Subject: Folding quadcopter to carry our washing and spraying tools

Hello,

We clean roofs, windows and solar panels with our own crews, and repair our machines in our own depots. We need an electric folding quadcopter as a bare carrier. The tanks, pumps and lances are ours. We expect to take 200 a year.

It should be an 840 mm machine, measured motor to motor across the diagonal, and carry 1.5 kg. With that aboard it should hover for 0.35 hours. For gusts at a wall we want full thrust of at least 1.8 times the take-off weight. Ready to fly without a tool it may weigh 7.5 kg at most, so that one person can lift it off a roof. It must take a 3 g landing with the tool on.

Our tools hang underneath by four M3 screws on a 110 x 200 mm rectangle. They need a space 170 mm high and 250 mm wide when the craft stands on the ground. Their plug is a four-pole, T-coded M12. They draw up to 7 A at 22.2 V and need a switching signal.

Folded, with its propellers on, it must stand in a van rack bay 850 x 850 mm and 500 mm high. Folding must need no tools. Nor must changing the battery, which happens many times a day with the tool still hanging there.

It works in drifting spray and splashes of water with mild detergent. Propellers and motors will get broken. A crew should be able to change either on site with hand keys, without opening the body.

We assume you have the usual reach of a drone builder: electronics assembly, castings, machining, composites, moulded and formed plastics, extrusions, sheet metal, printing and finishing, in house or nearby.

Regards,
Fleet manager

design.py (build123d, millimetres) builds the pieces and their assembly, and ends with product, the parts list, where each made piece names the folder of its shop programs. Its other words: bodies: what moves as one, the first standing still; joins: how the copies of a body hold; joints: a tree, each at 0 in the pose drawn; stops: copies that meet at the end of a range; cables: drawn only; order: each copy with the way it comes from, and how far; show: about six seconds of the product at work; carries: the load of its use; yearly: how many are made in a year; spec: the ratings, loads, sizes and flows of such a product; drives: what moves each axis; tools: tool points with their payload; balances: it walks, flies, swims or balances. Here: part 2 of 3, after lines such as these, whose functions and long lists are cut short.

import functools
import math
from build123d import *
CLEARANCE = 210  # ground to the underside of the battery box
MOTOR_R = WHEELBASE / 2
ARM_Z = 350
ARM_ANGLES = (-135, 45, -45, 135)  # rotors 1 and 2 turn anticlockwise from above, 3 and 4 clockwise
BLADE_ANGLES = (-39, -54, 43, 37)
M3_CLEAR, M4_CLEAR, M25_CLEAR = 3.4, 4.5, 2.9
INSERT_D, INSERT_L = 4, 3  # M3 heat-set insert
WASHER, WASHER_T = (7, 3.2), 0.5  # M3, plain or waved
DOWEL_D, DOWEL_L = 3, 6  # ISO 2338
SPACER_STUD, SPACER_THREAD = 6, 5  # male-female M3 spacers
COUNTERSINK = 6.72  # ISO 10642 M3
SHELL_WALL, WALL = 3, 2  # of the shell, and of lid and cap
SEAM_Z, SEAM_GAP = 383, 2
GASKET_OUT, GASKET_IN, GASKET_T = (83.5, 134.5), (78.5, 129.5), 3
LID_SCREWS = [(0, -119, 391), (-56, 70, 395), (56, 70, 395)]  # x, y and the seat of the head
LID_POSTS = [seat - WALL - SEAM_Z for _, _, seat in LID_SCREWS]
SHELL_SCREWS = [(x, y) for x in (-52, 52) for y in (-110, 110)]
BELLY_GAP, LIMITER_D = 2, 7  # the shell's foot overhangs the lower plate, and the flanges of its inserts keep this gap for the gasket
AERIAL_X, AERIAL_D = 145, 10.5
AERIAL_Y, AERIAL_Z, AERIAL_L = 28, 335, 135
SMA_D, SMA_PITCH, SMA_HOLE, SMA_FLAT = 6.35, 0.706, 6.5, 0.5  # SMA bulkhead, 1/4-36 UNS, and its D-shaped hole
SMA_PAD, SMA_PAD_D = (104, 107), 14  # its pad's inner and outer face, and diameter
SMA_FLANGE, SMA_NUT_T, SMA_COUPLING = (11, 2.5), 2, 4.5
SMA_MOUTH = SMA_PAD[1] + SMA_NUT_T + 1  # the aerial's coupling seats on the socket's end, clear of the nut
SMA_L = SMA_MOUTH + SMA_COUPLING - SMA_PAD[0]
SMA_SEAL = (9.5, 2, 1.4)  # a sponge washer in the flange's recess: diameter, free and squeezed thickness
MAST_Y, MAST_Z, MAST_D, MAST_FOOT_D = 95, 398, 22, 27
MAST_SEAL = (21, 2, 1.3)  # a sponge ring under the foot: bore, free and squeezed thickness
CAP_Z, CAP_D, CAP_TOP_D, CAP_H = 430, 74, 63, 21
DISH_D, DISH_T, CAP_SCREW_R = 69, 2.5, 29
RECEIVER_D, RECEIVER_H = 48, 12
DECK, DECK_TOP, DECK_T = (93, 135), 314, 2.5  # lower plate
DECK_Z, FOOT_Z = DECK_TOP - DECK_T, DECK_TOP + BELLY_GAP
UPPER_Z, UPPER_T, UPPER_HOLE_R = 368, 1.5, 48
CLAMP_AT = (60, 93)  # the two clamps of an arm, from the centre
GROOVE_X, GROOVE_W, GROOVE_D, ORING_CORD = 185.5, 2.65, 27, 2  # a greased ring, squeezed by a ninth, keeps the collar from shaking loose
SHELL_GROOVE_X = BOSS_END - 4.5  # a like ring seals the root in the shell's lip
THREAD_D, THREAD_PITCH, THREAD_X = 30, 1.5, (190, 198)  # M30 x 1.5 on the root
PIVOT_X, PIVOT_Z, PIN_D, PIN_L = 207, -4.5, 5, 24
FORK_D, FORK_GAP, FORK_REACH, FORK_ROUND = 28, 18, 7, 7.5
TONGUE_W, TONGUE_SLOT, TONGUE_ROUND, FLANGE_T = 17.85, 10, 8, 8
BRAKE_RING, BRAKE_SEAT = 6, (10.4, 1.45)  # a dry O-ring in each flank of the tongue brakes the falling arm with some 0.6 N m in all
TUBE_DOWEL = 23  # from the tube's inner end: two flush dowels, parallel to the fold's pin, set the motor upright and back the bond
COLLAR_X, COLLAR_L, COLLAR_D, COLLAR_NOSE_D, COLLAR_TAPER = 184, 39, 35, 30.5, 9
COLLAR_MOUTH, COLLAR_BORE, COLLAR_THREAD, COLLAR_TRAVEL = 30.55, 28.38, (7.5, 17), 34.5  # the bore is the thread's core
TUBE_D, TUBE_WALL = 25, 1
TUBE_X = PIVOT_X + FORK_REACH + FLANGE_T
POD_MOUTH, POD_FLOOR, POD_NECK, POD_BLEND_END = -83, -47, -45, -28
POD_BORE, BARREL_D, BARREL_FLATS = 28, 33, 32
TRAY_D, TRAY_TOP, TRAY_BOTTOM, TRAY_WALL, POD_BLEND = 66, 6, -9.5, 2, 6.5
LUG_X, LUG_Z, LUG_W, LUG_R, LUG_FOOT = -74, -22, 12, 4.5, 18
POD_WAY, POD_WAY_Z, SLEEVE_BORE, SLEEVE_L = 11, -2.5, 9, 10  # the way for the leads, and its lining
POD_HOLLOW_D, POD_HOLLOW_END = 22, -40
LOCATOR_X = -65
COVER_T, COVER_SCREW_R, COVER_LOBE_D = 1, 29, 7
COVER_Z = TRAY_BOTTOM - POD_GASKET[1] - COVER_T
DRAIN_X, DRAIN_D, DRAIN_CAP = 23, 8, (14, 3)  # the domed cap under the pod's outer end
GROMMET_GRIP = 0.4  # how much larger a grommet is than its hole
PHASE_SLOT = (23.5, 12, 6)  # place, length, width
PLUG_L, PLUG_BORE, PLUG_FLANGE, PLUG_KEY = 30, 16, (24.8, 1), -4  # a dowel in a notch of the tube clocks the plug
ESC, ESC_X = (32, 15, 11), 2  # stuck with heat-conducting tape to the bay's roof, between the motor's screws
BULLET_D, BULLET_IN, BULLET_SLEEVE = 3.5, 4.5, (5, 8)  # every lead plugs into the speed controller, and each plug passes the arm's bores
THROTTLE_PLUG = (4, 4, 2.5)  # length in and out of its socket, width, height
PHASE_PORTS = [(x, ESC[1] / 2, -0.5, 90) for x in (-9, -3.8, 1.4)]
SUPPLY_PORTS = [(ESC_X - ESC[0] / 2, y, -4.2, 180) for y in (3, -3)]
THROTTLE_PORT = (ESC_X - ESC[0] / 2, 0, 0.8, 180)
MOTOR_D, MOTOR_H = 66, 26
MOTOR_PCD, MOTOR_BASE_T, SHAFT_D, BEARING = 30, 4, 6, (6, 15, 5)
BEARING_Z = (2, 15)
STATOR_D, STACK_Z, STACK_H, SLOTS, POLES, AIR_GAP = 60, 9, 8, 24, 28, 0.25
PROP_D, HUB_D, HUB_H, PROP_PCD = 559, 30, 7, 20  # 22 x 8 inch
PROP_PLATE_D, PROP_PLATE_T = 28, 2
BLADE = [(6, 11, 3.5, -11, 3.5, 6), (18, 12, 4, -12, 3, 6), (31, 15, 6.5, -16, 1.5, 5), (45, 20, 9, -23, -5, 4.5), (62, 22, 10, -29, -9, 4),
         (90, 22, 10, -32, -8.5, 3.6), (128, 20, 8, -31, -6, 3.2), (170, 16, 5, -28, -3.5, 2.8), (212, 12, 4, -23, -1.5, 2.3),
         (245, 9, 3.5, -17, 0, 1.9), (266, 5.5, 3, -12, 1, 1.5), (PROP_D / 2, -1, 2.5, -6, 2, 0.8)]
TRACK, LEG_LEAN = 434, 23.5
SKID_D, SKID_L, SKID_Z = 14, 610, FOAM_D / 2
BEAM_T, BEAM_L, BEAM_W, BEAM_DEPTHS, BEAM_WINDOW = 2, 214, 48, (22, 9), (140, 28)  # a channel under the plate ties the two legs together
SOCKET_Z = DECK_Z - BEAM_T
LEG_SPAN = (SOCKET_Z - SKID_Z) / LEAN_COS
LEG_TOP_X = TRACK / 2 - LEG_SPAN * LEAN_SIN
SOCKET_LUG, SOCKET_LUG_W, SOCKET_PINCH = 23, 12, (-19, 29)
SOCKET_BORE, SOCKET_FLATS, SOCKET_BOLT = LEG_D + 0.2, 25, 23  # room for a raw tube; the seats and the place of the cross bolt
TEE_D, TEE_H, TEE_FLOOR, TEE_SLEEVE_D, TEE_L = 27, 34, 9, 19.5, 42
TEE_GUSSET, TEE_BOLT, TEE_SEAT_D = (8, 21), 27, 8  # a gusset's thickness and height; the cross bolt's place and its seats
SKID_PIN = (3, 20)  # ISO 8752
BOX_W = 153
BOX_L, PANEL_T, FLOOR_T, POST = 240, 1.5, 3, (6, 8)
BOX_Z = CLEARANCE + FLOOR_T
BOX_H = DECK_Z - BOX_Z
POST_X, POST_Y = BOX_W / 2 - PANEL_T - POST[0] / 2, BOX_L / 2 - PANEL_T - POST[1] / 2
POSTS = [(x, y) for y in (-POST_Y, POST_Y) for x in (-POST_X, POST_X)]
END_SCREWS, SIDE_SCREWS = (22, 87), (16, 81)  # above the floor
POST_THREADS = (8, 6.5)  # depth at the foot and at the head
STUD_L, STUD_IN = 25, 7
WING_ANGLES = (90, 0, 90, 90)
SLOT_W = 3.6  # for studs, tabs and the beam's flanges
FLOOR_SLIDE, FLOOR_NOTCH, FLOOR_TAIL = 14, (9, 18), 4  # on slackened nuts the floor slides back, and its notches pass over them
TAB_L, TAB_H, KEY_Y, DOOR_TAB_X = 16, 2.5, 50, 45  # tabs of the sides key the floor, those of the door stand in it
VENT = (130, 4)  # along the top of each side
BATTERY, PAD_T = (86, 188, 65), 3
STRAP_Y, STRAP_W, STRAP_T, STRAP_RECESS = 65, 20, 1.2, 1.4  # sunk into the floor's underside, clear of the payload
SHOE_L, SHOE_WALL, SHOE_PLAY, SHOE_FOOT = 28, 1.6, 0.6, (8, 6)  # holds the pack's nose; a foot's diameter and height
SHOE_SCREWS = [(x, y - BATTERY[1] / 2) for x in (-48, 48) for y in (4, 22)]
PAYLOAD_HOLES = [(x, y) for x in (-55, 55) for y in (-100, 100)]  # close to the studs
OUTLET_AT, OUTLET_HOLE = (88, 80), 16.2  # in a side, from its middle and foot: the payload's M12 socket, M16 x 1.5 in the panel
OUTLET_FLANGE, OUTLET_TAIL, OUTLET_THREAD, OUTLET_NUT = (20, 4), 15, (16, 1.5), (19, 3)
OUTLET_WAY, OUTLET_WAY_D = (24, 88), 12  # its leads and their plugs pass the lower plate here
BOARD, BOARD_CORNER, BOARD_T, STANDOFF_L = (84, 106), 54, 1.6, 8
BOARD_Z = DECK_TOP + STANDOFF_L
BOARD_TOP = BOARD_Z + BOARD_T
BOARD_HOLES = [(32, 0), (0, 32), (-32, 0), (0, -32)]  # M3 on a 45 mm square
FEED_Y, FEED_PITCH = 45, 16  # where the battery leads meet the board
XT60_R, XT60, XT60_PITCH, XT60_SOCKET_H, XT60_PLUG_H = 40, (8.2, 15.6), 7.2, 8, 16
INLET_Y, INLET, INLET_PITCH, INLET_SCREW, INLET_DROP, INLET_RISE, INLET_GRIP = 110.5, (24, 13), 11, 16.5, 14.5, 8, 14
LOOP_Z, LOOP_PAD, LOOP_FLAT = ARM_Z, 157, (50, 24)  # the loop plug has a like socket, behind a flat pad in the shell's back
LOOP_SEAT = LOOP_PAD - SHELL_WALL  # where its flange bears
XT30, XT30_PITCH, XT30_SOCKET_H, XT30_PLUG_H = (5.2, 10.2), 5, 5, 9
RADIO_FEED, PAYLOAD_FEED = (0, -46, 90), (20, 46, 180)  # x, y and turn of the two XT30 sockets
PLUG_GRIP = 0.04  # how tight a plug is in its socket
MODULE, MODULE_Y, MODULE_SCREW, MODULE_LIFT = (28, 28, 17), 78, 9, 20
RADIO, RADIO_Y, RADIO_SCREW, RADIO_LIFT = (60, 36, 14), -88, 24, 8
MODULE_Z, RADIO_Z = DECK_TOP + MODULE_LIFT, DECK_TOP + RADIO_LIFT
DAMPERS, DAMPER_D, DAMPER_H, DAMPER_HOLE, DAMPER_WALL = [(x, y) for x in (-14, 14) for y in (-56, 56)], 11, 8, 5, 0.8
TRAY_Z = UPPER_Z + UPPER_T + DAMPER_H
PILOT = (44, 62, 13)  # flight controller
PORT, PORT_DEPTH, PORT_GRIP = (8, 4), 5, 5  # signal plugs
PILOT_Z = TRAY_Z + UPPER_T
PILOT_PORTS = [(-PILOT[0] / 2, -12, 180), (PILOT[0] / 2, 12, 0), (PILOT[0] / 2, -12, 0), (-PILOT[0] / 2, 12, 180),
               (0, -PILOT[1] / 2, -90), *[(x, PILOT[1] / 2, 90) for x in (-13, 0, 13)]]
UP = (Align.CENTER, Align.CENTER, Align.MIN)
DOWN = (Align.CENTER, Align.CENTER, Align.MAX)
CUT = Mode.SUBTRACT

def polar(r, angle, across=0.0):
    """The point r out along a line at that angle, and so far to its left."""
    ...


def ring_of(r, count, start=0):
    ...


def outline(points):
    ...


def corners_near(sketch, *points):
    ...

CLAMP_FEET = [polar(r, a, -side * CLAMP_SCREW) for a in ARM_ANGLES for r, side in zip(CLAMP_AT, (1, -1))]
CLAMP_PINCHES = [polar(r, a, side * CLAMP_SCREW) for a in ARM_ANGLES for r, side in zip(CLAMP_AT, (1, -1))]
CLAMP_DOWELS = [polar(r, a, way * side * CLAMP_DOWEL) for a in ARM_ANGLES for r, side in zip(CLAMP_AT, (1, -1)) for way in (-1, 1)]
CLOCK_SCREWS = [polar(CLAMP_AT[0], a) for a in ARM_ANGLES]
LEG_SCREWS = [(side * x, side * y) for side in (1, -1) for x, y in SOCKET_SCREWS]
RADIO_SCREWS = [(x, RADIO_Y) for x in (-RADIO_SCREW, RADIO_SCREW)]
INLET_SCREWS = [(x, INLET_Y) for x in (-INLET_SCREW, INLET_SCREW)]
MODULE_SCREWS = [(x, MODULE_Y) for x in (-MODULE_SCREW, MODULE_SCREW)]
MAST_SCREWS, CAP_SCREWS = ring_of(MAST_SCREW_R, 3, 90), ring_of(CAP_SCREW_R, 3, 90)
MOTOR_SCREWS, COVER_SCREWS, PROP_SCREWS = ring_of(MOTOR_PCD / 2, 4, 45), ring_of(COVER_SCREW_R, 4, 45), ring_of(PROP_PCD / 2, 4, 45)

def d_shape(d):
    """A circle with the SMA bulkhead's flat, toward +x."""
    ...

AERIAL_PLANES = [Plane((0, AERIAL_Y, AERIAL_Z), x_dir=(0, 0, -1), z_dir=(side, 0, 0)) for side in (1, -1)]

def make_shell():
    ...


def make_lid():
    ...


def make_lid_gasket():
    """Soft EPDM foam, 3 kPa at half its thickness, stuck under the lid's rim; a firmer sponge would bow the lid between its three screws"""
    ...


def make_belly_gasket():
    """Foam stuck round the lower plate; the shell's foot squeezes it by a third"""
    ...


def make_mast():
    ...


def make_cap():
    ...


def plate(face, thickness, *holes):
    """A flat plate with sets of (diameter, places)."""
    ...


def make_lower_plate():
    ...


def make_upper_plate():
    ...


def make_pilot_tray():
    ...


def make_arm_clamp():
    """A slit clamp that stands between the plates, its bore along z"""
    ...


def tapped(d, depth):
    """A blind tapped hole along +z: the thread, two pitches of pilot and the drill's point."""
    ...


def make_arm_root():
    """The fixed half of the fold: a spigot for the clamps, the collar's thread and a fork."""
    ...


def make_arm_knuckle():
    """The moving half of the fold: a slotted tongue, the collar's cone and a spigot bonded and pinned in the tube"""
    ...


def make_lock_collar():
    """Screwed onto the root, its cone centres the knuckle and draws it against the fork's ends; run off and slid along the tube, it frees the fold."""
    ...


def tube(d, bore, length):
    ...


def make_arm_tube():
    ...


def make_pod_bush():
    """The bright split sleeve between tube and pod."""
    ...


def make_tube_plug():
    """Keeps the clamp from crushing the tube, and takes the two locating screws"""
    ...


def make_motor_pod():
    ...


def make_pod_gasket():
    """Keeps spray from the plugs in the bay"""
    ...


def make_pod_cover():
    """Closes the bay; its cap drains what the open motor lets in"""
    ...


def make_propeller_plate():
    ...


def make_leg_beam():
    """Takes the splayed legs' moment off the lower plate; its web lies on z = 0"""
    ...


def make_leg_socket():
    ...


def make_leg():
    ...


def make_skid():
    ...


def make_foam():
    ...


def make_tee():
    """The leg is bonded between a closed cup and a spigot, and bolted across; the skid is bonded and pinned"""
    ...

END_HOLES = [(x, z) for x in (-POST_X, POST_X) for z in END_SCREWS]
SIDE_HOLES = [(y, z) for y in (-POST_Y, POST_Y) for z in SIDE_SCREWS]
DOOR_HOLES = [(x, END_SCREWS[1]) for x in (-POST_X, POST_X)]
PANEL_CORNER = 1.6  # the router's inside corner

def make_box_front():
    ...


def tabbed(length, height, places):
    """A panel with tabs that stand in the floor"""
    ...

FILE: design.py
def box_back_face():
    """The battery's door: with its two thumb screws out, it lifts off its tabs"""
    return tabbed(BOX_W, BOX_H - TAB_H - 1, (-DOOR_TAB_X, DOOR_TAB_X))


def make_box_back():
    return plate(box_back_face(), PANEL_T, (M3_CLEAR, DOOR_HOLES))


def box_side_face():
    with BuildSketch(mode=Mode.PRIVATE) as face:
        add(tabbed(BOX_L - 2 * PANEL_T - 0.4, BOX_H, (KEY_Y,)))
        with Locations((0, BOX_H)):
            RectangleRounded(VENT[0], 2 * VENT[1], 3, mode=CUT)
            with GridLocations(BEAM_W - BEAM_T, 0, 2, 1):
                SlotOverall(2 * BEAM_DEPTHS[0] + 3, SLOT_W, rotation=90, mode=CUT)
        with Locations(OUTLET_AT):
            Circle(OUTLET_HOLE / 2, mode=CUT)
    return face.sketch


def make_box_side():
    return plate(box_side_face(), PANEL_T, (M3_CLEAR, SIDE_HOLES))


def box_floor_face():
    """It hangs on its wing nuts by open slots, and goes on one way only"""
    socket = TAB_L + 2 * PANEL_CORNER + 3.6
    with BuildSketch(mode=Mode.PRIVATE) as face:
        with Locations((0, FLOOR_TAIL / 2)):
            RectangleRounded(BOX_W, BOX_L + FLOOR_TAIL, 1)
        with Locations(*[(x, y - FLOOR_SLIDE / 2) for x, y in POSTS]):
            SlotCenterToCenter(FLOOR_SLIDE, SLOT_W, rotation=90, mode=CUT)
        with GridLocations(BOX_W, 0, 2, 1):
            with Locations((0, POST_Y - FLOOR_SLIDE)):
                RectangleRounded(2 * FLOOR_NOTCH[0], FLOOR_NOTCH[1], PANEL_CORNER, mode=CUT)
            with Locations((0, KEY_Y)):
                RectangleRounded(2 * PANEL_T + 1, socket, PANEL_CORNER, mode=CUT)
        mouths = [(x + side * SLOT_W / 2, y) for x in (-POST_X, POST_X) for side in (-1, 1) for y in (-BOX_L / 2, POST_Y - FLOOR_SLIDE + FLOOR_NOTCH[1] / 2)]
        fillet([v for v in corners_near(face, *mouths) if abs(v.X) < POST_X], 1)
        with Locations((-DOOR_TAB_X, BOX_L / 2 + 0.2 - SLOT_W / 2), (DOOR_TAB_X, BOX_L / 2 + 0.2 - SLOT_W / 2)):
            SlotOverall(socket, SLOT_W, mode=CUT)
        with Locations((0, STRAP_Y)), GridLocations(BATTERY[0] + 4, 0, 2, 1):
            SlotOverall(STRAP_W + 7, 4.5, rotation=90, mode=CUT)
    return face.sketch


def strap_recess():
    with BuildSketch(mode=Mode.PRIVATE) as recess, Locations((0, STRAP_Y)):
        RectangleRounded(BATTERY[0] + 7, STRAP_W + 2, PANEL_CORNER)
    return recess.sketch


FLOOR_HOLES = [(M3_CLEAR, PAYLOAD_HOLES + SHOE_SCREWS)]


def make_box_floor():
    with BuildPart() as floor:
        add(plate(box_floor_face(), FLOOR_T, *FLOOR_HOLES))
        extrude(strap_recess(), STRAP_RECESS, mode=CUT)
        with Locations(*SHOE_SCREWS):
            Cone(COUNTERSINK / 2, M3_CLEAR / 2, (COUNTERSINK - M3_CLEAR) / 2, align=UP, mode=CUT)
    return floor.part


def make_battery_shoe():
    """The pack slides into it from the door, and one strap within reach of the door holds its tail"""
    wide, high, nose = BATTERY[0] + 2 * SHOE_PLAY, PAD_T + BATTERY[2] + SHOE_PLAY, Plane.XZ.offset(BATTERY[1] / 2)
    with BuildPart() as shoe:
        with BuildSketch(nose.offset(SHOE_WALL)) as arch:
            Rectangle(wide + 2 * SHOE_WALL, high + SHOE_WALL, align=(Align.CENTER, Align.MIN))
            fillet(arch.vertices().group_by(Axis.Y)[-1], 4 + SHOE_WALL)
        extrude(amount=-SHOE_L - SHOE_WALL)
        with Locations(*SHOE_SCREWS):
            Cylinder(SHOE_FOOT[0] / 2, SHOE_FOOT[1], align=UP)
            Cylinder(INSERT_D / 2, INSERT_L + 1, align=UP, mode=CUT)
        with BuildSketch(nose) as room:
            Rectangle(wide, high, align=(Align.CENTER, Align.MIN))
            fillet(room.vertices().group_by(Axis.Y)[-1], 4)
        extrude(amount=-SHOE_L, mode=CUT)
        chamfer([e for e in shoe.edges().group_by(Axis.Y)[-1] if abs(e.center().X) <= wide / 2 + 0.1 and 1 < e.center().Z <= high + 0.1], 0.6)
        with BuildSketch(nose), Locations((0, high / 2)):
            RectangleRounded(wide - 16, high - 16, 8)
        extrude(amount=SHOE_WALL, mode=CUT)
    return shoe.part


def make_box_post():
    """Tapped across both ways and at both ends"""
    with BuildPart() as post:
        Box(*POST, BOX_H, align=UP)
        add(tapped(3, POST_THREADS[0]), mode=CUT)
        with Locations(Plane((0, 0, BOX_H), z_dir=(0, 0, -1))):
            add(tapped(3, POST_THREADS[1]), mode=CUT)
        with Locations(*[Plane((0, 0, z), z_dir=way) for way, heights in (((0, 1, 0), END_SCREWS), ((1, 0, 0), SIDE_SCREWS)) for z in heights]):
            Cylinder(1.5, 2 * max(POST), mode=CUT)
    return post.part


def battery_pad_face():
    with BuildSketch(mode=Mode.PRIVATE) as face:
        RectangleRounded(BATTERY[0] - 4, BATTERY[1] - 8, 5)
    return face.sketch


def make_battery_pad():
    """Keeps the pack from sliding"""
    with BuildPart() as pad:
        extrude(battery_pad_face(), PAD_T)
    return pad.part


def board_face():
    with BuildSketch(mode=Mode.PRIVATE) as face:
        Rectangle(*BOARD)
        Rectangle(2 * BOARD_CORNER, 2 * BOARD_CORNER, rotation=45, mode=Mode.INTERSECT)
    return face.sketch


def xt30_pin(feed, side):
    x, y, turn = feed
    dx, dy = polar(0, turn, side * XT30_PITCH / 2)
    return (x + dx, y + dy)


def make_power_board():
    """Carries the battery current to the four arms and the payload, and makes 12 V for the radio; varnished against damp"""
    return plate(board_face(), BOARD_T, (3.2, BOARD_HOLES), (4.4, [(side * FEED_PITCH / 2, FEED_Y) for side in (1, -1)]),
                 (4.5, [polar(XT60_R, a, side * XT60_PITCH / 2) for a in ARM_ANGLES for side in (1, -1)]),
                 (1.8, [xt30_pin(feed, side) for feed in (RADIO_FEED, PAYLOAD_FEED) for side in (1, -1)]))


# ---------------------------------------------------------------- Bought units
def make_motor_base():
    with BuildPart() as base:
        with BuildSketch(Plane.XZ):
            Polygon((BEARING[1] / 2, 0), (MOTOR_D / 2 - 3.5, 0), (MOTOR_D / 2, 2.5), (MOTOR_D / 2, MOTOR_BASE_T), (11, MOTOR_BASE_T), (11, STACK_Z), (10, STACK_Z),
                    (10, BEARING_Z[1] + BEARING[2]), (BEARING[1] / 2, BEARING_Z[1] + BEARING[2]), (BEARING[1] / 2, BEARING_Z[1]), (6.5, BEARING_Z[1]),
                    (6.5, BEARING_Z[0] + BEARING[2]), (BEARING[1] / 2, BEARING_Z[0] + BEARING[2]), align=None)
        revolve(axis=Axis.Z)
        with BuildSketch():
            with PolarLocations(PHASE_SLOT[0] - 1, 4):
                RectangleRounded(9, 18, 3)  # air and the phase leads come through here
            with Locations(*MOTOR_SCREWS):
                Circle(1.5)
        extrude(amount=MOTOR_BASE_T, mode=CUT)
    return base.part


def make_motor_stator():
    with BuildPart() as stator:
        with BuildSketch(Plane.XY.offset(STACK_Z)):
            Circle(STATOR_D / 2)
            Circle(10, mode=CUT)
            with PolarLocations(STATOR_D / 2 - 5, SLOTS, 180 / SLOTS):
                Rectangle(12, 1.2, mode=CUT)
        extrude(amount=STACK_H)
        with BuildSketch(Plane.XY.offset(STACK_Z - 3)):  # the coils
            with PolarLocations(STATOR_D / 2 - 5.5, SLOTS):
                Rectangle(8, 3.8)
        extrude(amount=STACK_H + 6)
    return stator.part


BEARING_RACES = (8.9, 9.1)  # outside of the inner ring, inside of the outer ring's shields


def make_motor_bearing_outer():
    return tube(BEARING[1], BEARING_RACES[1], BEARING[2])


def make_motor_bearing_inner():
    return tube(BEARING_RACES[0], BEARING[0], BEARING[2])


BELL_BORE = MOTOR_D - 2.4


def make_motor_bell():
    r, top = MOTOR_D / 2, BEARING_Z[1] + BEARING[2]
    with BuildPart() as bell:
        with BuildSketch(Plane.XZ):
            Polygon((BELL_BORE / 2, MOTOR_BASE_T + 0.6), (r, MOTOR_BASE_T + 0.6), (r, 18.6), (r - 0.4, 19), (r, 19.4), (r, MOTOR_H - 3), (r - 1.2, MOTOR_H - 1.8),
                    (HUB_D / 2 + 1, MOTOR_H - 1), (HUB_D / 2, MOTOR_H), (SHAFT_D / 2, MOTOR_H), (SHAFT_D / 2, top), (4, top), (4, top + 1), (HUB_D / 2, top + 1),
                    (HUB_D / 2 + 2, MOTOR_H - 3.5), (BELL_BORE / 2, MOTOR_H - 4), align=None)
        revolve(axis=Axis.Z)
        with BuildSketch(Plane.XY.offset(top)):
            with PolarLocations(23.5, 6):
                RectangleRounded(9, 15, 3.5)  # air windows between six spokes
            with Locations(*PROP_SCREWS):
                Circle(1.5)
        extrude(amount=10, mode=CUT)
    return bell.part


def make_motor_magnets():
    with BuildPart() as magnets:
        with BuildSketch(Plane.XY.offset(STACK_Z)):
            Circle(BELL_BORE / 2)
            Circle(STATOR_D / 2 + AIR_GAP, mode=CUT)
            with PolarLocations(STATOR_D / 2, POLES):
                Rectangle(2.6, 1.2, mode=CUT)
        extrude(amount=STACK_H)
    return magnets.part


def make_motor_shaft():
    with BuildPart() as shaft:
        with Locations((0, 0, BEARING_Z[0])):
            Cylinder(SHAFT_D / 2, MOTOR_H + HUB_H + PROP_PLATE_T - BEARING_Z[0], align=UP)
            Cylinder(4, 1.5, align=DOWN)  # the retaining screw's head
        chamfer(shaft.edges().sort_by(Axis.Z)[-1], 0.5)
    return shaft.part


def propeller(hand):
    """hand 1 turns anticlockwise from above."""
    sections = []
    for r, lead, lead_z, trail, trail_z, thick in BLADE:
        nose, tail = Vector(r, hand * lead, lead_z), Vector(r, hand * trail, trail_z)
        up = Vector(0, -hand * (lead_z - trail_z), lead - trail).normalized() * thick
        camber = min(r / 60, 1) * 0.4
        sides = [[nose, *(nose + (tail - nose) * t + up * (side * h + camber * 4 * t * (1 - t)) for t, h in ((0.05, 0.27), (0.28, 0.5), (0.62, 0.38))), tail] for side in (1, -1)]
        sections.append(Wire([Edge.make_spline(points, parameters=[0, 0.14, 0.38, 0.68, 1]) for points in sides]))
    blade = Solid.make_loft(sections)
    with BuildPart() as prop:
        Cylinder(HUB_D / 2, HUB_H, align=UP)
        with PolarLocations(0, 2):
            add(blade)
        Cylinder(SHAFT_D / 2 + 0.02, 30, mode=CUT)
        with Locations(*PROP_SCREWS):
            Cylinder(1.6, 30, mode=CUT)
    return prop.part


def make_propeller_ccw():
    return propeller(1)


def make_propeller_cw():
    return propeller(-1)


def case(size, radius, screws=()):
    """A bought unit's case standing on z = 0, with M3 holes in its underside."""
    with BuildPart() as unit:
        with BuildSketch():
            RectangleRounded(*size[:2], radius)
        extrude(amount=size[2])
        for x in screws:
            with Locations((x, 0)):
                Cylinder(1.5, 2 * SPACER_STUD + 2, mode=CUT)
    return unit.part


def facing(x, y, z, way):
    """A socket's mouth, with +x pointing out of it."""
    return Pos(x, y, z) * Rot(0, 0, way)


def make_speed_controller():
    """Drawn where it lies in the pod."""
    with BuildPart() as controller:
        with Locations((ESC_X, 0, TRAY_TOP - TRAY_WALL - ESC[2])):
            add(case(ESC, 1))
        with Locations(*[facing(*port) for port in PHASE_PORTS + SUPPLY_PORTS]):
            Cylinder(BULLET_D / 2, 2 * BULLET_IN, rotation=(0, 90, 0), mode=CUT)
        with Locations(facing(*THROTTLE_PORT)):
            Box(2 * THROTTLE_PLUG[0], *THROTTLE_PLUG[1:], mode=CUT)
    return controller.part


def make_bullet_plug():
    with BuildPart() as plug:
        pin, sleeve = (BULLET_D + PLUG_GRIP) / 2, BULLET_SLEEVE[0] / 2
        revolve(outline([(-BULLET_IN, 0), (-BULLET_IN, pin - 0.5), (0.5 - BULLET_IN, pin), (0, pin), (0, sleeve), (BULLET_SLEEVE[1], sleeve), (BULLET_SLEEVE[1], 0)]), Axis.X)
    return plug.part


def make_throttle_plug():
    length, width, height = THROTTLE_PLUG
    with BuildPart() as plug:
        Box(length, width + PLUG_GRIP, height + PLUG_GRIP, align=(Align.MAX, Align.CENTER, Align.CENTER))
        Box(length, width + 0.6, height + 0.6, align=(Align.MIN, Align.CENTER, Align.CENTER))
    return plug.part


def push_in(hole, head, sheet, bore=0):
    """A soft cap or grommet in a round hole: its domed head stands on z = 0, and a barb catches behind the sheet."""
    stem = (hole + GROMMET_GRIP) / 2
    with BuildPart() as cap:
        with BuildSketch(Plane.XZ) as half:
            Polygon((bore / 2, -sheet - 1), (stem - 0.4, -sheet - 1), (stem + 0.5, -sheet - 0.3), (stem + 0.5, -sheet), (stem, -sheet), (stem, 0),
                    (head[0] / 2, 0), (head[0] / 2, head[1]), (bore / 2, head[1]), align=None)
            fillet(corners_near(half, (head[0] / 2, head[1])), 0.9 * head[1])
        revolve(axis=Axis.Z)
    return cap.part


def make_drain_cap():
    return push_in(DRAIN_D, DRAIN_CAP, COVER_T, 2.5)


def make_deck_grommet():
    return push_in(OUTLET_WAY_D, (OUTLET_WAY_D + 4, 1.5), DECK_T, 5)


def make_blanking_plug():
    return push_in(OUTLET_HOLE, (OUTLET_HOLE + 3, 1), PANEL_T)


def make_payload_socket():
    """M12, T-coded, four poles (IEC 61076-2-111); its flange bears on z = 0."""
    with BuildPart() as socket:
        Cylinder(OUTLET_THREAD[0] / 2, OUTLET_TAIL, align=DOWN)
        Cylinder(OUTLET_FLANGE[0] / 2, OUTLET_FLANGE[1], align=UP)
        with BuildSketch(Plane.XY.offset(OUTLET_FLANGE[1])):
            Circle(6)
            Circle(4.2, mode=CUT)
            with Locations(*ring_of(2.9, 4, 45)):
                Circle(0.75)
        extrude(amount=-9, mode=CUT)
    return socket.part


def make_phase_grommet():
    """Its flange lies under z = 0, against the bay's roof"""
    _, length, width = PHASE_SLOT
    with BuildPart() as grommet:
        for grow, height, mode in ((GROMMET_GRIP, TRAY_WALL + 1, Mode.ADD), (2, -1, Mode.ADD), (-2.2, TRAY_WALL + 1, CUT), (-2.2, -1, CUT)):
            with BuildSketch():
                SlotOverall(length + grow, width + grow, rotation=90)
            extrude(amount=height, mode=mode)
    return grommet.part


def make_power_module():
    return case(MODULE, 3, (-MODULE_SCREW, MODULE_SCREW))


def make_radio():
    with BuildPart() as radio:
        add(case(RADIO, 3, (-RADIO_SCREW, RADIO_SCREW)))
        with Locations((0, 0, RADIO[2])), GridLocations(5, 0, 9, 1):
            Box(2.5, RADIO[1] - 6, 4, mode=CUT)  # cooling ribs
    return radio.part


def make_flight_controller():
    with BuildPart() as pilot:
        add(case(PILOT, 3))
        chamfer(pilot.edges().group_by(Axis.Z)[-1], 1)
        with Locations(*[facing(x, y, PILOT[2] / 2, way) for x, y, way in PILOT_PORTS]):
            Box(2 * PORT_DEPTH, *PORT, mode=CUT)
    return pilot.part


def make_signal_plug():
    with BuildPart() as plug:
        Box(PORT_DEPTH, PORT[0] + PLUG_GRIP, PORT[1] + PLUG_GRIP, align=(Align.MAX, Align.CENTER, Align.CENTER))
        Box(PORT_GRIP, PORT[0] + 1, PORT[1] + 1, align=(Align.MIN, Align.CENTER, Align.CENTER))
    return plug.part


def make_satellite_receiver():
    with BuildPart() as receiver:
        Cylinder(RECEIVER_D / 2, RECEIVER_H - 4, align=UP)
        Box(25, 25, RECEIVER_H, align=UP)  # the patch antenna
    return receiver.part


def keyed(width, length):
    """The outline of an XT plug: two corners are cut, so that it goes in one way only."""
    w, l, c = width / 2, length / 2, width * 0.3
    return outline([(w, l), (-w, l), (-w, c - l), (c - w, -l), (w - c, -l), (w, c - l)])


def board_socket(size, height):
    with BuildPart() as socket:
        extrude(keyed(*size), height, dir=(0, 0, 1))
        extrude(keyed(size[0] - 1.8, size[1] - 1.8), 2 * height - 1, dir=(0, 0, 1))
    return socket.part


def lead_plug(size, height, socket_height):
    with BuildPart() as plug:
        extrude(keyed(*size), height, dir=(0, 0, 1))
        extrude(keyed(size[0] - 1.8 - PLUG_GRIP, size[1] - 1.8 - PLUG_GRIP), socket_height - 1, dir=(0, 0, 1), mode=CUT)
    return plug.part


def make_battery_socket():
    """AS150U socket in its panel holder; its flange lies on z = 0."""
    with BuildPart() as socket:
        with BuildSketch(Plane.XY.offset(-INLET_DROP)):
            RectangleRounded(*INLET, 2.5)
        extrude(amount=INLET_DROP + INLET_RISE)
        with BuildSketch():
            RectangleRounded(2 * INLET_SCREW + 8, INLET[1] + 2, 3)
            with Locations((-INLET_SCREW, 0), (INLET_SCREW, 0)):
                Circle(1.5, mode=CUT)
        extrude(amount=5)
        extrude(Pos(0, 0, -INLET_DROP) * Rot(0, 0, 90) * keyed(INLET[1] - 2.4, INLET[0] - 2.4), 9, dir=(0, 0, 1), mode=CUT)
    return socket.part


def make_battery_plug():
    with BuildPart() as plug:
        extrude(Rot(0, 0, 90) * keyed(INLET[1] - 2.4 + PLUG_GRIP, INLET[0] - 2.4 + PLUG_GRIP), 9, dir=(0, 0, 1))
        extrude(Rot(0, 0, 90) * keyed(INLET[1], INLET[0]), INLET_GRIP, dir=(0, 0, -1))
    return plug.part


def make_battery():
    with BuildPart() as pack:
        Box(*BATTERY, align=UP)
        fillet(pack.edges().filter_by(Axis.Y), 4)
    return pack.part


def make_battery_strap():
    high = FLOOR_T - STRAP_RECESS + PAD_T + BATTERY[2]
    with BuildPart() as strap:
        with BuildSketch(Plane.XZ):
            for grow, mode in ((STRAP_T, Mode.ADD), (0, CUT)):
                with BuildSketch(mode=mode) as loop, Locations((0, high / 2)):
                    Rectangle(BATTERY[0] + 2 * grow, high + 2 * grow)
                    fillet(loop.vertices().group_by(Axis.Y)[-1], 4 + grow)
                    fillet(loop.vertices().group_by(Axis.Y)[0], 0.2 + grow)
        extrude(amount=STRAP_W / 2, both=True)
    return strap.part


def make_damper():
    """A hollow silicone ball with a neck and a lip at each end. Four of 0.4 N/mm carry the flight controller at 25 Hz, half the rotors' speed in hover."""
    neck, lip, middle = DAMPER_HOLE / 2 + 0.1, DAMPER_HOLE / 2 + 0.9, DAMPER_H / 2
    low = -UPPER_T - 1.2
    with BuildPart() as damper:
        with BuildSketch(Plane.XZ):
            with BuildLine():
                wall = [(neck - 1.2, DAMPER_WALL), (neck - 1.2, low), (neck, low), (lip, -UPPER_T - 0.3), (lip, -UPPER_T), (neck, -UPPER_T), (neck, 0), (lip, 0)]
                Polyline(wall)
                Polyline([(r, DAMPER_H - z) for r, z in wall])
                for (r, z), belly in ((wall[0], DAMPER_D / 2 - DAMPER_WALL), (wall[-1], DAMPER_D / 2)):
                    ThreePointArc((r, z), (belly, middle), (r, DAMPER_H - z))
            make_face()
        revolve(axis=Axis.Z)
    return damper.part


def hexagon(across_flats, height, hole):
    with BuildPart() as nut:
        with BuildSketch():
            RegularPolygon(across_flats / 2, 6, major_radius=False)
            Circle(hole / 2, mode=CUT)
        extrude(amount=height)
    return nut.part


def spacer_post(height):
    """A male-female spacer, its stud under z = 0"""
    with BuildPart() as post:
        add(hexagon(5.5, height, 3))
        with Locations((0, 0, -SPACER_STUD)):
            Cylinder(1.5, SPACER_STUD + height - SPACER_THREAD, align=UP)
    return post.part


def make_aerial_socket():
    """The flange's rim bears on z = 0, and the flat on its thread keeps it from turning."""
    with BuildPart() as socket:
        Cylinder(SMA_FLANGE[0] / 2, SMA_FLANGE[1], align=DOWN)
        Cylinder(SMA_SEAL[0] / 2 + 0.1, SMA_SEAL[2], align=DOWN, mode=CUT)
        Cylinder(SMA_D / 2, SMA_SEAL[2], align=DOWN)
        extrude(d_shape(SMA_D), SMA_L)
        Cylinder(2, 9, align=DOWN)
    return socket.part


def make_aerial():
    """Its coupling nut stands on z = 0; the rod hangs along +x from the elbow."""
    elbow, r = AERIAL_X - SMA_MOUTH, AERIAL_D / 2
    with BuildPart() as aerial:
        Cylinder(r - 0.5, elbow, align=UP)
        Cylinder(SMA_D / 2, SMA_COUPLING, align=UP, mode=CUT)
        with Locations((0, 0, elbow)):
            Sphere(r + 0.3)
        with BuildSketch(Plane.XY.offset(elbow)) as rod:
            Polygon((0, 0), (AERIAL_L, 0), (AERIAL_L, r - 2.5), (AERIAL_L * 0.55, r), (0, r), align=None)
            fillet(corners_near(rod, (AERIAL_L, r - 2.5)), 2)
        revolve(axis=Axis((0, 0, elbow), (1, 0, 0)))
    return aerial.part


def make_wing_nut():
    with BuildPart() as nut:
        for side in (-1, 1):
            with BuildSketch(Plane.XZ):
                with BuildLine():
                    Polyline((side * 3.4, 6.6), (side * 1.6, 3.4), (side * 2.5, 1.2), (side * 6.3, 3.9))
                    ThreePointArc((side * 6.3, 3.9), (side * 7, 7.2), (side * 3.4, 6.6))
                make_face()
            extrude(amount=0.6, both=True)
        Cone(3, 2.4, 3.9, align=UP)
        Cylinder(1.5, 20, mode=CUT)
    return nut.part


def oring(bore):
    with BuildPart() as ring:
        Torus((bore + ORING_CORD) / 2, ORING_CORD / 2)
    return ring.part


def parallel_pin(d, length):
    with BuildPart() as pin:
        Cylinder(d / 2, length, align=UP)
        chamfer(pin.edges().filter_by(GeomType.CIRCLE), d / 10)
    return pin.part


def make_skid_pin():
    d, length = SKID_PIN
    with BuildPart() as pin:
        with Locations((0, 0, -length / 2)):
            Cylinder(d / 2, length)
            chamfer(pin.edges().filter_by(GeomType.CIRCLE), 0.6, 0.3)
            Cylinder(d / 2 - 0.6, length, mode=CUT)
            with Locations((0, -d / 2)):
                Box(0.36, d, length, mode=CUT)
    return pin.part


def make_insert():
    with BuildPart() as insert:
        Cylinder(INSERT_D / 2, INSERT_L, align=DOWN)
        Cylinder(1.5, INSERT_L, align=DOWN, mode=CUT)
    return insert.part


def make_shell_insert():
    with BuildPart() as insert:
        Cylinder(INSERT_D / 2 + 0.05, INSERT_L, align=DOWN)  # knurled
        Cylinder(LIMITER_D / 2, BELLY_GAP, align=UP)
        Cylinder(1.5, 3 * INSERT_L, mode=CUT)
    return insert.part


def make_thumb_screw():
    with BuildPart() as screw:
        with Locations((0, 0, 7.5)):
            Cylinder(6, 2.5, align=DOWN)
            chamfer(screw.edges(), 0.3)
            with PolarLocations(6, 34):
                Box(0.6, 0.6, 5, rotation=(0, 0, 45), mode=CUT)
        Cylinder(3, 6, align=UP)
        Cylinder(1.5, 6, align=DOWN)
    return screw.part


def make_lock_nut():
    with BuildPart() as nut:
        add(hexagon(5.5, 2.4, 3))
        with Locations((0, 0, 2.4)):
            Cone(2.6, 2.2, 1.6, align=UP)
        Cylinder(1.5, 10, mode=CUT)
    return nut.part


def make_stud():
    with BuildPart() as stud:
        Cylinder(1.5, STUD_L, align=DOWN)
    return stud.part


# head diameter, head height, key
HEADS = {("ISO4762", 3): (5.5, 3, 2.5), ("ISO7380", 2.5): (4.7, 1.4, 1.5), ("ISO7380", 3): (5.7, 1.65, 2), ("ISO7380", 4): (7.6, 2.2, 2.5), ("TAPPING", 2.9): (5.5, 2.4, 2),
         ("ISO10642", 3): (COUNTERSINK, 0, 2)}


@functools.cache
def make_screw(name):
    standard, size = name.split()
    d, length = map(float, size.lstrip("M").split("x"))
    head, high, key = HEADS[standard, d]
    with BuildPart() as screw:
        with BuildSketch(Plane.XZ):
            with BuildLine():
                tip = [(0, -length), (0.3, -length), (d / 2, 0.8 * d - length)] if standard == "TAPPING" else [(0, -length), (d / 2, -length)]
                if standard == "ISO10642":
                    Polyline((0, 0), *tip, (d / 2, (d - head) / 2), (head / 2, 0), close=True)
                else:
                    Polyline((key * 0.6, high), (0, high), *tip, (d / 2, 0), (head / 2, 0), (head / 2, 0.25))
                if standard == "ISO4762":
                    Polyline((head / 2, 0.25), (head / 2, high - 0.3), (head / 2 - 0.3, high), (key * 0.6, high))
                elif high:
                    RadiusArc((head / 2, 0.25), (key * 0.6, high), -head * 0.55)
            make_face()
        revolve(axis=Axis.Z)
        with BuildSketch(Plane.XY.offset(high)):
            RegularPolygon(key / 2, 6, major_radius=False)
        extrude(amount=-0.6 * (high or key), mode=CUT)
    return screw.part


# Screws into metal are fitted with medium thread locker; the others stand two pitches or more out of a nylon-insert nut.
SCREWS = {
    "Clamp foot screw": "ISO7380 M3x10", "Clamp pinch screw": "ISO4762 M3x50", "Deck screw": "ISO7380 M3x8", "Clocking screw": "ISO7380 M3x8",
    "Socket screw": "ISO7380 M4x10", "Post screw": "ISO7380 M3x8", "Panel screw": "ISO7380 M3x6", "Shell screw": "ISO7380 M3x8",
    "Lid screw": "ISO7380 M3x6", "Mast screw": "TAPPING 2.9x9.5", "Cap screw": "TAPPING 2.9x9.5", "Standoff screw": "ISO7380 M3x6",
    "Board screw": "ISO7380 M3x5", "Radio screw": "ISO7380 M3x6", "Inlet screw": "ISO7380 M3x6", "Module screw": "ISO7380 M3x6",
    "Leg pinch screw": "ISO4762 M3x18", "Leg bolt": "ISO7380 M3x30", "Tee screw": "ISO7380 M3x35", "Shoe screw": "ISO10642 M3x6",
    "Pod pinch screw": "ISO4762 M3x18", "Locating screw": "ISO7380 M3x8", "Motor screw": "ISO7380 M3x6", "Cover screw": "ISO7380 M2.5x6",
    "Propeller screw": "ISO4762 M3x14", "Loop screw": "ISO7380 M3x8",
}

# ---------------------------------------------------------------- Places
ARMS = [Pos(0, 0, ARM_Z) * Rot(0, 0, a) for a in ARM_ANGLES]
FOLDS = [arm * Pos(PIVOT_X, 0, 0) for arm in ARMS]
PODS = [arm * Pos(MOTOR_R, 0, 0) for arm in ARMS]
MOTORS = [pod * Pos(0, 0, TRAY_TOP) for pod in PODS]
ROTORS = [motor * Rot(0, 0, blade - a) for motor, blade, a in zip(MOTORS, BLADE_ANGLES, ARM_ANGLES)]
SIDES = [Rot(0, 0, 0), Rot(0, 0, 180)]
SOCKETS = [side * Pos(LEG_TOP_X, 0, SOCKET_Z) * Rot(0, -LEG_LEAN, 0) for side in SIDES]
TEES = [socket * Pos(0, 0, -LEG_SPAN) for socket in SOCKETS]
AERIALS = [Location(plane) for plane in AERIAL_PLANES]
PORTS = [facing(x, y, PILOT_Z + PILOT[2] / 2, way) for x, y, way in PILOT_PORTS]
FLIP, ALONG_X, TO_LEFT, TO_RIGHT = Rot(180, 0, 0), Rot(0, 90, 0), Rot(-90, 0, 0), Rot(90, 0, 0)  # z turned to -z, +x, +y, -y
OUTLETS = [Location(Plane((side * BOX_W / 2, OUTLET_AT[0], BOX_Z + OUTLET_AT[1]), x_dir=(0, 1, 0), z_dir=(side, 0, 0))) for side in (1, -1)]
FLUSH = TUBE_D / 2 - 0.1 - DOWEL_L  # where a dowel in an arm begins


def on(places, z, turn=Location(), frames=(Location(),)):
    return [frame * Pos(x, y, z) * turn for frame in frames for x, y in places]


def across(frames, x, z, half):
    """The two seats of a cross bolt: behind, and in front."""
    return [[frame * Pos(x, 0, z) * turn * Pos(0, 0, half) for frame, turn in zip(frames, turns)] for turns in ((TO_LEFT, TO_RIGHT), (TO_RIGHT, TO_LEFT))]


TEE_NUTS, TEE_HEADS = across(TEES, 0, TEE_BOLT, TEE_D / 2 + 0.5)
LEG_NUTS, LEG_HEADS = across(SOCKETS, 0, -SOCKET_BOLT, SOCKET_FLATS / 2)


def put(piece, places):
    return [place * piece for place in places]


def screws(name, places):
    return put(make_screw(SCREWS[name]), places)


if __name__ == "__main__":
    foam, lock_nut, insert, washer = make_foam(), make_lock_nut(), make_insert(), tube(*WASHER, WASHER_T)
    dowel, bullet = parallel_pin(DOWEL_D, DOWEL_L), make_bullet_plug()
    assembly = Compound(children=[
        Pos(0, 0, DECK_Z) * make_lower_plate(),  # Lower plate-1
        Pos(0, 0, DECK_TOP) * make_belly_gasket(),  # Belly gasket-1
        Pos(0, 0, UPPER_Z) * make_upper_plate(),  # Upper plate-1
        *put(make_arm_clamp(), [arm * Pos(r, 0, 0) * Rot(0, 0, turn) * TO_RIGHT for arm in ARMS for r, turn in zip(CLAMP_AT, (90, -90))]),  # Arm clamp

        *put(dowel, on(CLAMP_DOWELS, DECK_Z)),  # Clamp dowel
        *screws("Clamp foot screw", on(CLAMP_FEET, DECK_Z, FLIP)),  # Clamp foot screw
        *screws("Clamp pinch screw", on(CLAMP_PINCHES, DECK_Z, FLIP)),  # Clamp pinch screw
        *screws("Deck screw", on(CLAMP_FEET, UPPER_Z + UPPER_T)),  # Deck screw
        *screws("Clocking screw", on(CLOCK_SCREWS, UPPER_Z + UPPER_T)),  # Clocking screw
        make_shell(),  # Shell-1
        *put(make_shell_insert(), on(SHELL_SCREWS, FOOT_Z, FLIP)),  # Shell insert
        *screws("Shell screw", on(SHELL_SCREWS, DECK_Z, FLIP)),  # Shell screw
        *put(insert, [Pos(x, y, SEAM_Z) for x, y, _ in LID_SCREWS]),  # Lid insert
        Pos(*LID_SCREWS[0][:2], SEAM_Z) * spacer_post(LID_POSTS[0]),  # Front lid post-1
        *put(spacer_post(LID_POSTS[1]), [Pos(x, y, SEAM_Z) for x, y, _ in LID_SCREWS[1:]]),  # Rear lid post
        Pos(0, 0, SEAM_Z + SEAM_GAP - GASKET_T) * make_lid_gasket(),  # Lid gasket-1
        make_lid(),  # Lid-1
        *screws("Lid screw", [Pos(*p) for p in LID_SCREWS]),  # Lid screw
        Pos(0, MAST_Y, MAST_Z) * make_mast(),  # Mast-1
        Pos(0, MAST_Y, MAST_Z + MAST_SEAL[2] - MAST_SEAL[1]) * tube(MAST_FOOT_D, *MAST_SEAL[:2]),  # Mast seal-1
        *screws("Mast screw", on(MAST_SCREWS, MAST_Z - WALL, FLIP, [Pos(0, MAST_Y)])),  # Mast screw
        Pos(0, MAST_Y, CAP_Z + DISH_T) * make_satellite_receiver(),  # Satellite receiver-1
        Pos(0, MAST_Y, CAP_Z) * make_cap(),  # Cap-1
        *screws("Cap screw", on(CAP_SCREWS, CAP_Z, FLIP, [Pos(0, MAST_Y)])),  # Cap screw
        *put(make_aerial_socket(), [a * Pos(0, 0, SMA_PAD[0]) for a in AERIALS]),  # Aerial socket
        *put(tube(SMA_SEAL[0], SMA_D, SMA_SEAL[1]), [a * Pos(0, 0, SMA_PAD[0] - SMA_SEAL[2]) for a in AERIALS]),  # Aerial seal
        *put(hexagon(8, SMA_NUT_T, SMA_D), [a * Pos(0, 0, SMA_PAD[1]) for a in AERIALS]),  # Aerial nut
        *put(make_aerial(), [a * Pos(0, 0, SMA_MOUTH) for a in AERIALS]),  # Aerial
        *put(make_arm_root(), FOLDS),  # Arm root
        *put(oring(GROOVE_D), [arm * Pos(GROOVE_X + GROOVE_W / 2, 0, 0) * ALONG_X for arm in ARMS]),  # Collar seal
        *put(oring(GROOVE_D), [arm * Pos(SHELL_GROOVE_X + GROOVE_W / 2, 0, 0) * ALONG_X for arm in ARMS]),  # Shell seal
        *put(parallel_pin(PIN_D, PIN_L), [fold * Pos(0, -PIN_L / 2, PIVOT_Z) * TO_LEFT for fold in FOLDS]),  # Fold pin
        *put(make_arm_knuckle(), FOLDS),  # Arm knuckle
        *put(oring(BRAKE_RING), [fold * Pos(0, 0, PIVOT_Z) * turn * Pos(0, 0, (FORK_GAP + TONGUE_W) / 4 - BRAKE_SEAT[1] / 2) for fold in FOLDS for turn in (TO_LEFT, TO_RIGHT)]),  # Brake ring
        *put(make_lock_collar(), [arm * Pos(COLLAR_X, 0, 0) for arm in ARMS]),  # Lock collar
        *put(make_arm_tube(), [arm * Pos(TUBE_X, 0, 0) * ALONG_X for arm in ARMS]),  # Arm tube
        *put(dowel, [arm * Pos(TUBE_X + TUBE_DOWEL, 0, 0) * turn * Pos(0, 0, FLUSH) for arm in ARMS for turn in (TO_LEFT, TO_RIGHT)]),  # Tube dowel
        *put(make_tube_plug(), [pod * Pos(POD_FLOOR, 0, 0) for pod in PODS]),  # Tube plug
        *put(dowel, on([(POD_FLOOR + PLUG_KEY, FLUSH)], 0, TO_LEFT, PODS)),  # Plug dowel
        *put(make_pod_bush(), [pod * Pos(POD_MOUTH, 0, 0) for pod in PODS]),  # Pod bush
        *put(make_motor_pod(), PODS),  # Motor pod
        *screws("Pod pinch screw", on([(LUG_X, LUG_W / 2)], LUG_Z, TO_LEFT, PODS)),  # Pod pinch screw
        *put(lock_nut, on([(LUG_X, -LUG_W / 2)], LUG_Z, TO_RIGHT, PODS)),  # Pod nut
        *screws("Locating screw", [pod * Pos(LOCATOR_X, 0, 0) * turn * Pos(0, 0, BARREL_FLATS / 2) for pod in PODS for turn in (TO_LEFT, TO_RIGHT)]),  # Locating screw
        *put(tube(POD_WAY + GROMMET_GRIP, SLEEVE_BORE, SLEEVE_L), on([(POD_HOLLOW_END, 0)], POD_WAY_Z, ALONG_X, PODS)),  # Lead grommet
        *put(make_phase_grommet(), on([(PHASE_SLOT[0], 0)], TRAY_TOP - TRAY_WALL, frames=PODS)),  # Phase grommet
        *put(make_speed_controller(), PODS),  # Speed controller
        *put(bullet, [pod * facing(*port) for pod in PODS for port in PHASE_PORTS]),  # Phase plug
        *put(bullet, [pod * facing(*port) for pod in PODS for port in SUPPLY_PORTS]),  # Supply plug
        *put(make_throttle_plug(), [pod * facing(*THROTTLE_PORT) for pod in PODS]),  # Throttle plug
        *put(make_pod_gasket(), on([(0, 0)], COVER_Z + COVER_T, frames=PODS)),  # Pod gasket
        *put(make_pod_cover(), on([(0, 0)], COVER_Z, frames=PODS)),  # Pod cover
        *put(make_drain_cap(), on([(DRAIN_X, 0)], COVER_Z, FLIP, PODS)),  # Drain cap
        *screws("Cover screw", on(COVER_SCREWS, COVER_Z, FLIP, PODS)),  # Cover screw
        *put(make_motor_base(), MOTORS),  # Motor base
        *put(make_motor_stator(), MOTORS),  # Motor stator
        *put(make_motor_bearing_outer(), [motor * Pos(0, 0, z) for motor in MOTORS for z in BEARING_Z]),  # Motor bearing outer ring
        *put(make_motor_bearing_inner(), [rotor * Pos(0, 0, z) for rotor in ROTORS for z in BEARING_Z]),  # Motor bearing inner ring
        *put(make_motor_shaft(), ROTORS),  # Motor shaft
        *put(make_motor_bell(), ROTORS),  # Motor bell
        *put(make_motor_magnets(), ROTORS),  # Motor magnets
        *screws("Motor screw", on(MOTOR_SCREWS, -TRAY_WALL, FLIP, MOTORS)),  # Motor screw
        *put(make_propeller_ccw(), on([(0, 0)], MOTOR_H, frames=ROTORS[:2])),  # Propeller CCW
        *put(make_propeller_cw(), on([(0, 0)], MOTOR_H, frames=ROTORS[2:])),  # Propeller CW
        *put(make_propeller_plate(), on([(0, 0)], MOTOR_H + HUB_H, frames=ROTORS)),  # Propeller plate
        *screws("Propeller screw", on(PROP_SCREWS, MOTOR_H + HUB_H + PROP_PLATE_T, frames=ROTORS)),  # Propeller screw
        Pos(0, 0, DECK_Z) * FLIP * make_leg_beam(),  # Leg beam-1
        *put(make_leg_socket(), SOCKETS),  # Leg socket
        *screws("Socket screw", on(LEG_SCREWS, DECK_TOP)),  # Socket screw
        *screws("Leg pinch screw", on([(SOCKET_PINCH[0], SOCKET_LUG_W / 2)], -SOCKET_PINCH[1], TO_LEFT, SOCKETS)),  # Leg pinch screw
        *put(lock_nut, on([(SOCKET_PINCH[0], -SOCKET_LUG_W / 2)], -SOCKET_PINCH[1], TO_RIGHT, SOCKETS)),  # Leg nut
        *put(make_leg(), on([(0, 0)], TEE_FLOOR, frames=TEES)),  # Leg
        *screws("Leg bolt", LEG_HEADS),  # Leg bolt
        *put(lock_nut, LEG_NUTS),  # Leg bolt nut
        *put(make_tee(), TEES),  # Tee
        *put(washer, [seat for pair in zip(TEE_HEADS, TEE_NUTS) for seat in pair]),  # Tee washer
        *screws("Tee screw", [seat * Pos(0, 0, WASHER_T) for seat in TEE_HEADS]),  # Tee screw
        *put(lock_nut, [seat * Pos(0, 0, WASHER_T) for seat in TEE_NUTS]),  # Tee nut
        *put(make_skid(), on([(0, -SKID_L / 2)], 0, TO_LEFT, TEES)),  # Skid
        *put(make_skid_pin(), on([(SKID_PIN[1] / 2, 0)], 0, ALONG_X, TEES)),  # Skid pin
        *put(foam, on([(TRACK / 2, -SKID_L / 2), (-TRACK / 2, -SKID_L / 2)], SKID_Z, TO_LEFT)),  # Front foam
        *put(foam, on([(TRACK / 2, SKID_L / 2), (-TRACK / 2, SKID_L / 2)], SKID_Z, TO_RIGHT)),  # Rear foam
        *put(make_box_post(), on(POSTS, BOX_Z)),  # Box post
        *screws("Post screw", on(POSTS, DECK_TOP)),  # Post screw
        Pos(0, PANEL_T - BOX_L / 2, BOX_Z) * TO_RIGHT * make_box_front(),  # Box front-1
        Pos(0, BOX_L / 2, BOX_Z) * TO_RIGHT * make_box_back(),  # Box back-1
        *put(make_box_side(), on([(BOX_W / 2 - PANEL_T, 0), (-BOX_W / 2, 0)], BOX_Z, Rot(0, 0, 90) * TO_RIGHT)),  # Box side
        *put(make_thumb_screw(), [Pos(x, BOX_L / 2, BOX_Z + z) * TO_LEFT for x, z in DOOR_HOLES]),  # Door screw
        *screws("Panel screw", [Pos(x, -BOX_L / 2, BOX_Z + z) * TO_RIGHT for x, z in END_HOLES]),  # Panel screw
        *screws("Panel screw", [side * Pos(BOX_W / 2, y, BOX_Z + z) * ALONG_X for side in SIDES for y, z in SIDE_HOLES]),  # Panel screw
        OUTLETS[0] * make_payload_socket(),  # Payload socket-1
        OUTLETS[0] * Pos(0, 0, -PANEL_T) * FLIP * hexagon(*OUTLET_NUT, OUTLET_THREAD[0]),  # Payload nut-1
        OUTLETS[1] * make_blanking_plug(),  # Blanking plug-1
        Pos(*OUTLET_WAY, DECK_Z) * FLIP * make_deck_grommet(),  # Deck grommet-1
        *put(make_stud(), on(POSTS, BOX_Z + STUD_IN)),  # Floor stud
        Pos(0, 0, CLEARANCE) * make_box_floor(),  # Box floor-1
        *put(washer, on(POSTS, CLEARANCE, FLIP)),  # Wing nut washer
        *put(make_wing_nut(), [Pos(x, y, CLEARANCE - WASHER_T) * Rot(0, 0, a) * FLIP for (x, y), a in zip(POSTS, WING_ANGLES)]),  # Wing nut
        Pos(0, 0, BOX_Z) * make_battery_pad(),  # Battery pad-1
        Pos(0, 0, BOX_Z + PAD_T) * make_battery(),  # Battery-1
        Pos(0, 0, BOX_Z) * make_battery_shoe(),  # Battery shoe-1
        *put(insert, on(SHOE_SCREWS, BOX_Z, FLIP)),  # Shoe insert
        *screws("Shoe screw", on(SHOE_SCREWS, CLEARANCE, FLIP)),  # Shoe screw
        Pos(0, STRAP_Y, CLEARANCE + STRAP_RECESS) * make_battery_strap(),  # Battery strap-1
        Pos(0, INLET_Y, DECK_TOP) * make_battery_socket(),  # Battery socket-1
        Pos(0, INLET_Y, DECK_TOP - INLET_DROP) * make_battery_plug(),  # Battery plug-1
        *screws("Inlet screw", on(INLET_SCREWS, DECK_Z, FLIP)),  # Inlet screw
        Pos(0, LOOP_SEAT, LOOP_Z) * TO_RIGHT * make_battery_socket(),  # Loop socket-1
        *screws("Loop screw", [Pos(x, LOOP_PAD, LOOP_Z) * TO_LEFT for x in (-INLET_SCREW, INLET_SCREW)]),  # Loop screw
        Pos(0, LOOP_SEAT + INLET_DROP, LOOP_Z) * TO_RIGHT * make_battery_plug(),  # Loop plug-1
        *put(hexagon(5.5, STANDOFF_L, 3), on(BOARD_HOLES, DECK_TOP)),  # Standoff
        *screws("Standoff screw", on(BOARD_HOLES, DECK_Z, FLIP)),  # Standoff screw
        Pos(0, 0, BOARD_Z) * make_power_board(),  # Power board-1
        *screws("Board screw", on(BOARD_HOLES, BOARD_TOP)),  # Board screw
        *put(board_socket(XT60, XT60_SOCKET_H), [Rot(0, 0, a) * Pos(XT60_R, 0, BOARD_TOP) for a in ARM_ANGLES]),  # Arm socket
        *put(lead_plug(XT60, XT60_PLUG_H, XT60_SOCKET_H), [Rot(0, 0, a) * Pos(XT60_R, 0, BOARD_TOP + XT60_SOCKET_H) for a in ARM_ANGLES]),  # Arm plug
        *put(board_socket(XT30, XT30_SOCKET_H), [facing(x, y, BOARD_TOP, turn) for x, y, turn in (RADIO_FEED, PAYLOAD_FEED)]),  # Feed socket
        *put(lead_plug(XT30, XT30_PLUG_H, XT30_SOCKET_H), [facing(x, y, BOARD_TOP + XT30_SOCKET_H, turn) for x, y, turn in (RADIO_FEED, PAYLOAD_FEED)]),  # Feed plug
        Pos(0, MODULE_Y, MODULE_Z) * make_power_module(),  # Power module-1
        *put(spacer_post(MODULE_LIFT), on(MODULE_SCREWS, MODULE_Z, FLIP)),  # Module post
        *screws("Module screw", on(MODULE_SCREWS, DECK_Z, FLIP)),  # Module screw
        Pos(0, RADIO_Y, RADIO_Z) * make_radio(),  # Radio-1
        *put(spacer_post(RADIO_LIFT), on(RADIO_SCREWS, RADIO_Z, FLIP)),  # Radio post
        *screws("Radio screw", on(RADIO_SCREWS, DECK_Z, FLIP)),  # Radio screw
        *put(make_damper(), on(DAMPERS, UPPER_Z + UPPER_T)),  # Damper
        Pos(0, 0, TRAY_Z) * make_pilot_tray(),  # Pilot tray-1
        Pos(0, 0, PILOT_Z) * make_flight_controller(),  # Flight controller-1
        *put(make_signal_plug(), PORTS),  # Signal plug
    ])


# ---------------------------------------------------------------- Product
FOUR, TWO = (1, 2, 3, 4), (1, 2)
X, Y, Z, BACK_X, BACK_Y, BACK_Z = [1, 0, 0], [0, 1, 0], [0, 0, 1], [-1, 0, 0], [0, -1, 0], [0, 0, -1]


def point(frame, p):
    return [round(v, 3) for v in (frame * Pos(*p)).position]


def heading(frame, d):
    return [round(v, 6) for v in ((frame * Pos(*d)).position - frame.position).normalized()]


def copies(name, count, set_number=1):
    """The names of a piece's copies, or of one arm's or leg's share of them."""
    return [f"{name}-{count * (set_number - 1) + n + 1}" for n in range(count)]


def made(name, material, finish, **more):
    return {name: {"folder": name.lower().replace(" ", "_"), "material": material, "finish": finish, **more}}


def bought(name, what, material, finish, grams, threads=None, **more):
    return {name: {"bought": what, "material": material, "finish": finish, "grams": grams, **({"threads": threads} if threads else {}), **more}}


def thread(start, end, d=3, pitch=0.5, male=False):
    return {"male": male, "d": d, "pitch": pitch, "from": list(start), "to": list(end)}


def spacer(name, height):
    return bought(name, f"male-female aluminium spacer M3 x {height} + {SPACER_STUD}", "aluminium", "aluminium", round(0.07 * height, 1),
                  [thread((0, 0, height), (0, 0, height - SPACER_THREAD)), thread((0, 0, 0), (0, 0, -SPACER_STUD), male=True)])


ALUMINIUM, STRONG_ALUMINIUM, LAMINATE, BLACK, CARBON, WHITE = "aluminium 6061-T6", "aluminium 7075-T6", "phenolic laminate", "black anodised", "#1b1b1e plastic", "white paint"
MOTOR = "brushless outrunner motor 6008, 240 KV, 22.2 V, 40 A, shaft 6"
BULLET = "3.5 mm bullet plug in its sleeve, 50 A"
BRIGHT = ("Panel screw", "Pod pinch screw", "Pod nut", "Locating screw")
PIECES = {
    **made("Lower plate", STRONG_ALUMINIUM, BLACK), **made("Upper plate", STRONG_ALUMINIUM, BLACK), **made("Pilot tray", LAMINATE, CARBON),
    **made("Box front", LAMINATE, CARBON), **made("Box back", LAMINATE, CARBON), **made("Box side", LAMINATE, CARBON), **made("Box floor", LAMINATE, CARBON),
    **made("Box post", ALUMINIUM, BLACK), **made("Arm clamp", ALUMINIUM, BLACK), **made("Arm knuckle", ALUMINIUM, BLACK),
    **made("Arm root", ALUMINIUM, BLACK, threads=[thread(*[(x - PIVOT_X, 0, 0) for x in THREAD_X], THREAD_D, THREAD_PITCH, True)]),
    **made("Lock collar", ALUMINIUM, BLACK, threads=[thread(*[(x, 0, 0) for x in COLLAR_THREAD], THREAD_D, THREAD_PITCH)]),
    **made("Arm tube", ALUMINIUM, BLACK), **made("Leg", ALUMINIUM, BLACK), **made("Skid", STRONG_ALUMINIUM, BLACK), **made("Leg beam", "aluminium 5052-H32", BLACK),
    **made("Motor pod", ALUMINIUM, BLACK), **made("Pod cover", ALUMINIUM, BLACK), **made("Propeller plate", ALUMINIUM, BLACK), **made("Leg socket", ALUMINIUM, BLACK),
    **made("Pod bush", ALUMINIUM, "aluminium"), **made("Tube plug", ALUMINIUM, BLACK),
    **made("Shell", "HDPE", "white plastic"), **made("Lid", "ASA", "white plastic"),
    **made("Mast", "PA12", WHITE), **made("Cap", "PA12", "#e2261a paint"), **made("Tee", "PA12", "black plastic"), **made("Battery shoe", "PA12", "black plastic"),
    **made("Lid gasket", "foam", "light grey foam"), **made("Belly gasket", "foam", "black foam"), **made("Battery pad", "foam", "black foam"),
    **made("Pod gasket", "silicone", "black rubber"),
    **made("Front foam", "foam", "#e0403c foam", folder="skid_foam"), **made("Rear foam", "foam", "#2a2a2c foam", folder="skid_foam"),
    **made("Power board", "FR4", "black"),
    **bought("Motor base", MOTOR, "aluminium 7075", BLACK, 28, [thread((*p, 0), (*p, MOTOR_BASE_T)) for p in MOTOR_SCREWS]),
    **bought("Motor stator", MOTOR, "copper on silicon steel", "copper", 82),
    **bought("Motor bearing outer ring", MOTOR, "bearing steel", "steel", 2.7), **bought("Motor bearing inner ring", MOTOR, "bearing steel", "steel", 1.2),
    **bought("Motor bell", MOTOR, "aluminium and steel", BLACK, 40, [thread((*p, MOTOR_H), (*p, MOTOR_H - 5)) for p in PROP_SCREWS]),
    **bought("Motor magnets", MOTOR, "NdFeB", "nickel", 15), **bought("Motor shaft", MOTOR, "stainless steel", "steel", 7),
    **bought("Propeller CCW", "carbon propeller 22 x 8 inch, anticlockwise", "carbon fibre", "#38383b plastic", 45),
    **bought("Propeller CW", "carbon propeller 22 x 8 inch, clockwise", "carbon fibre", "#38383b plastic", 45),
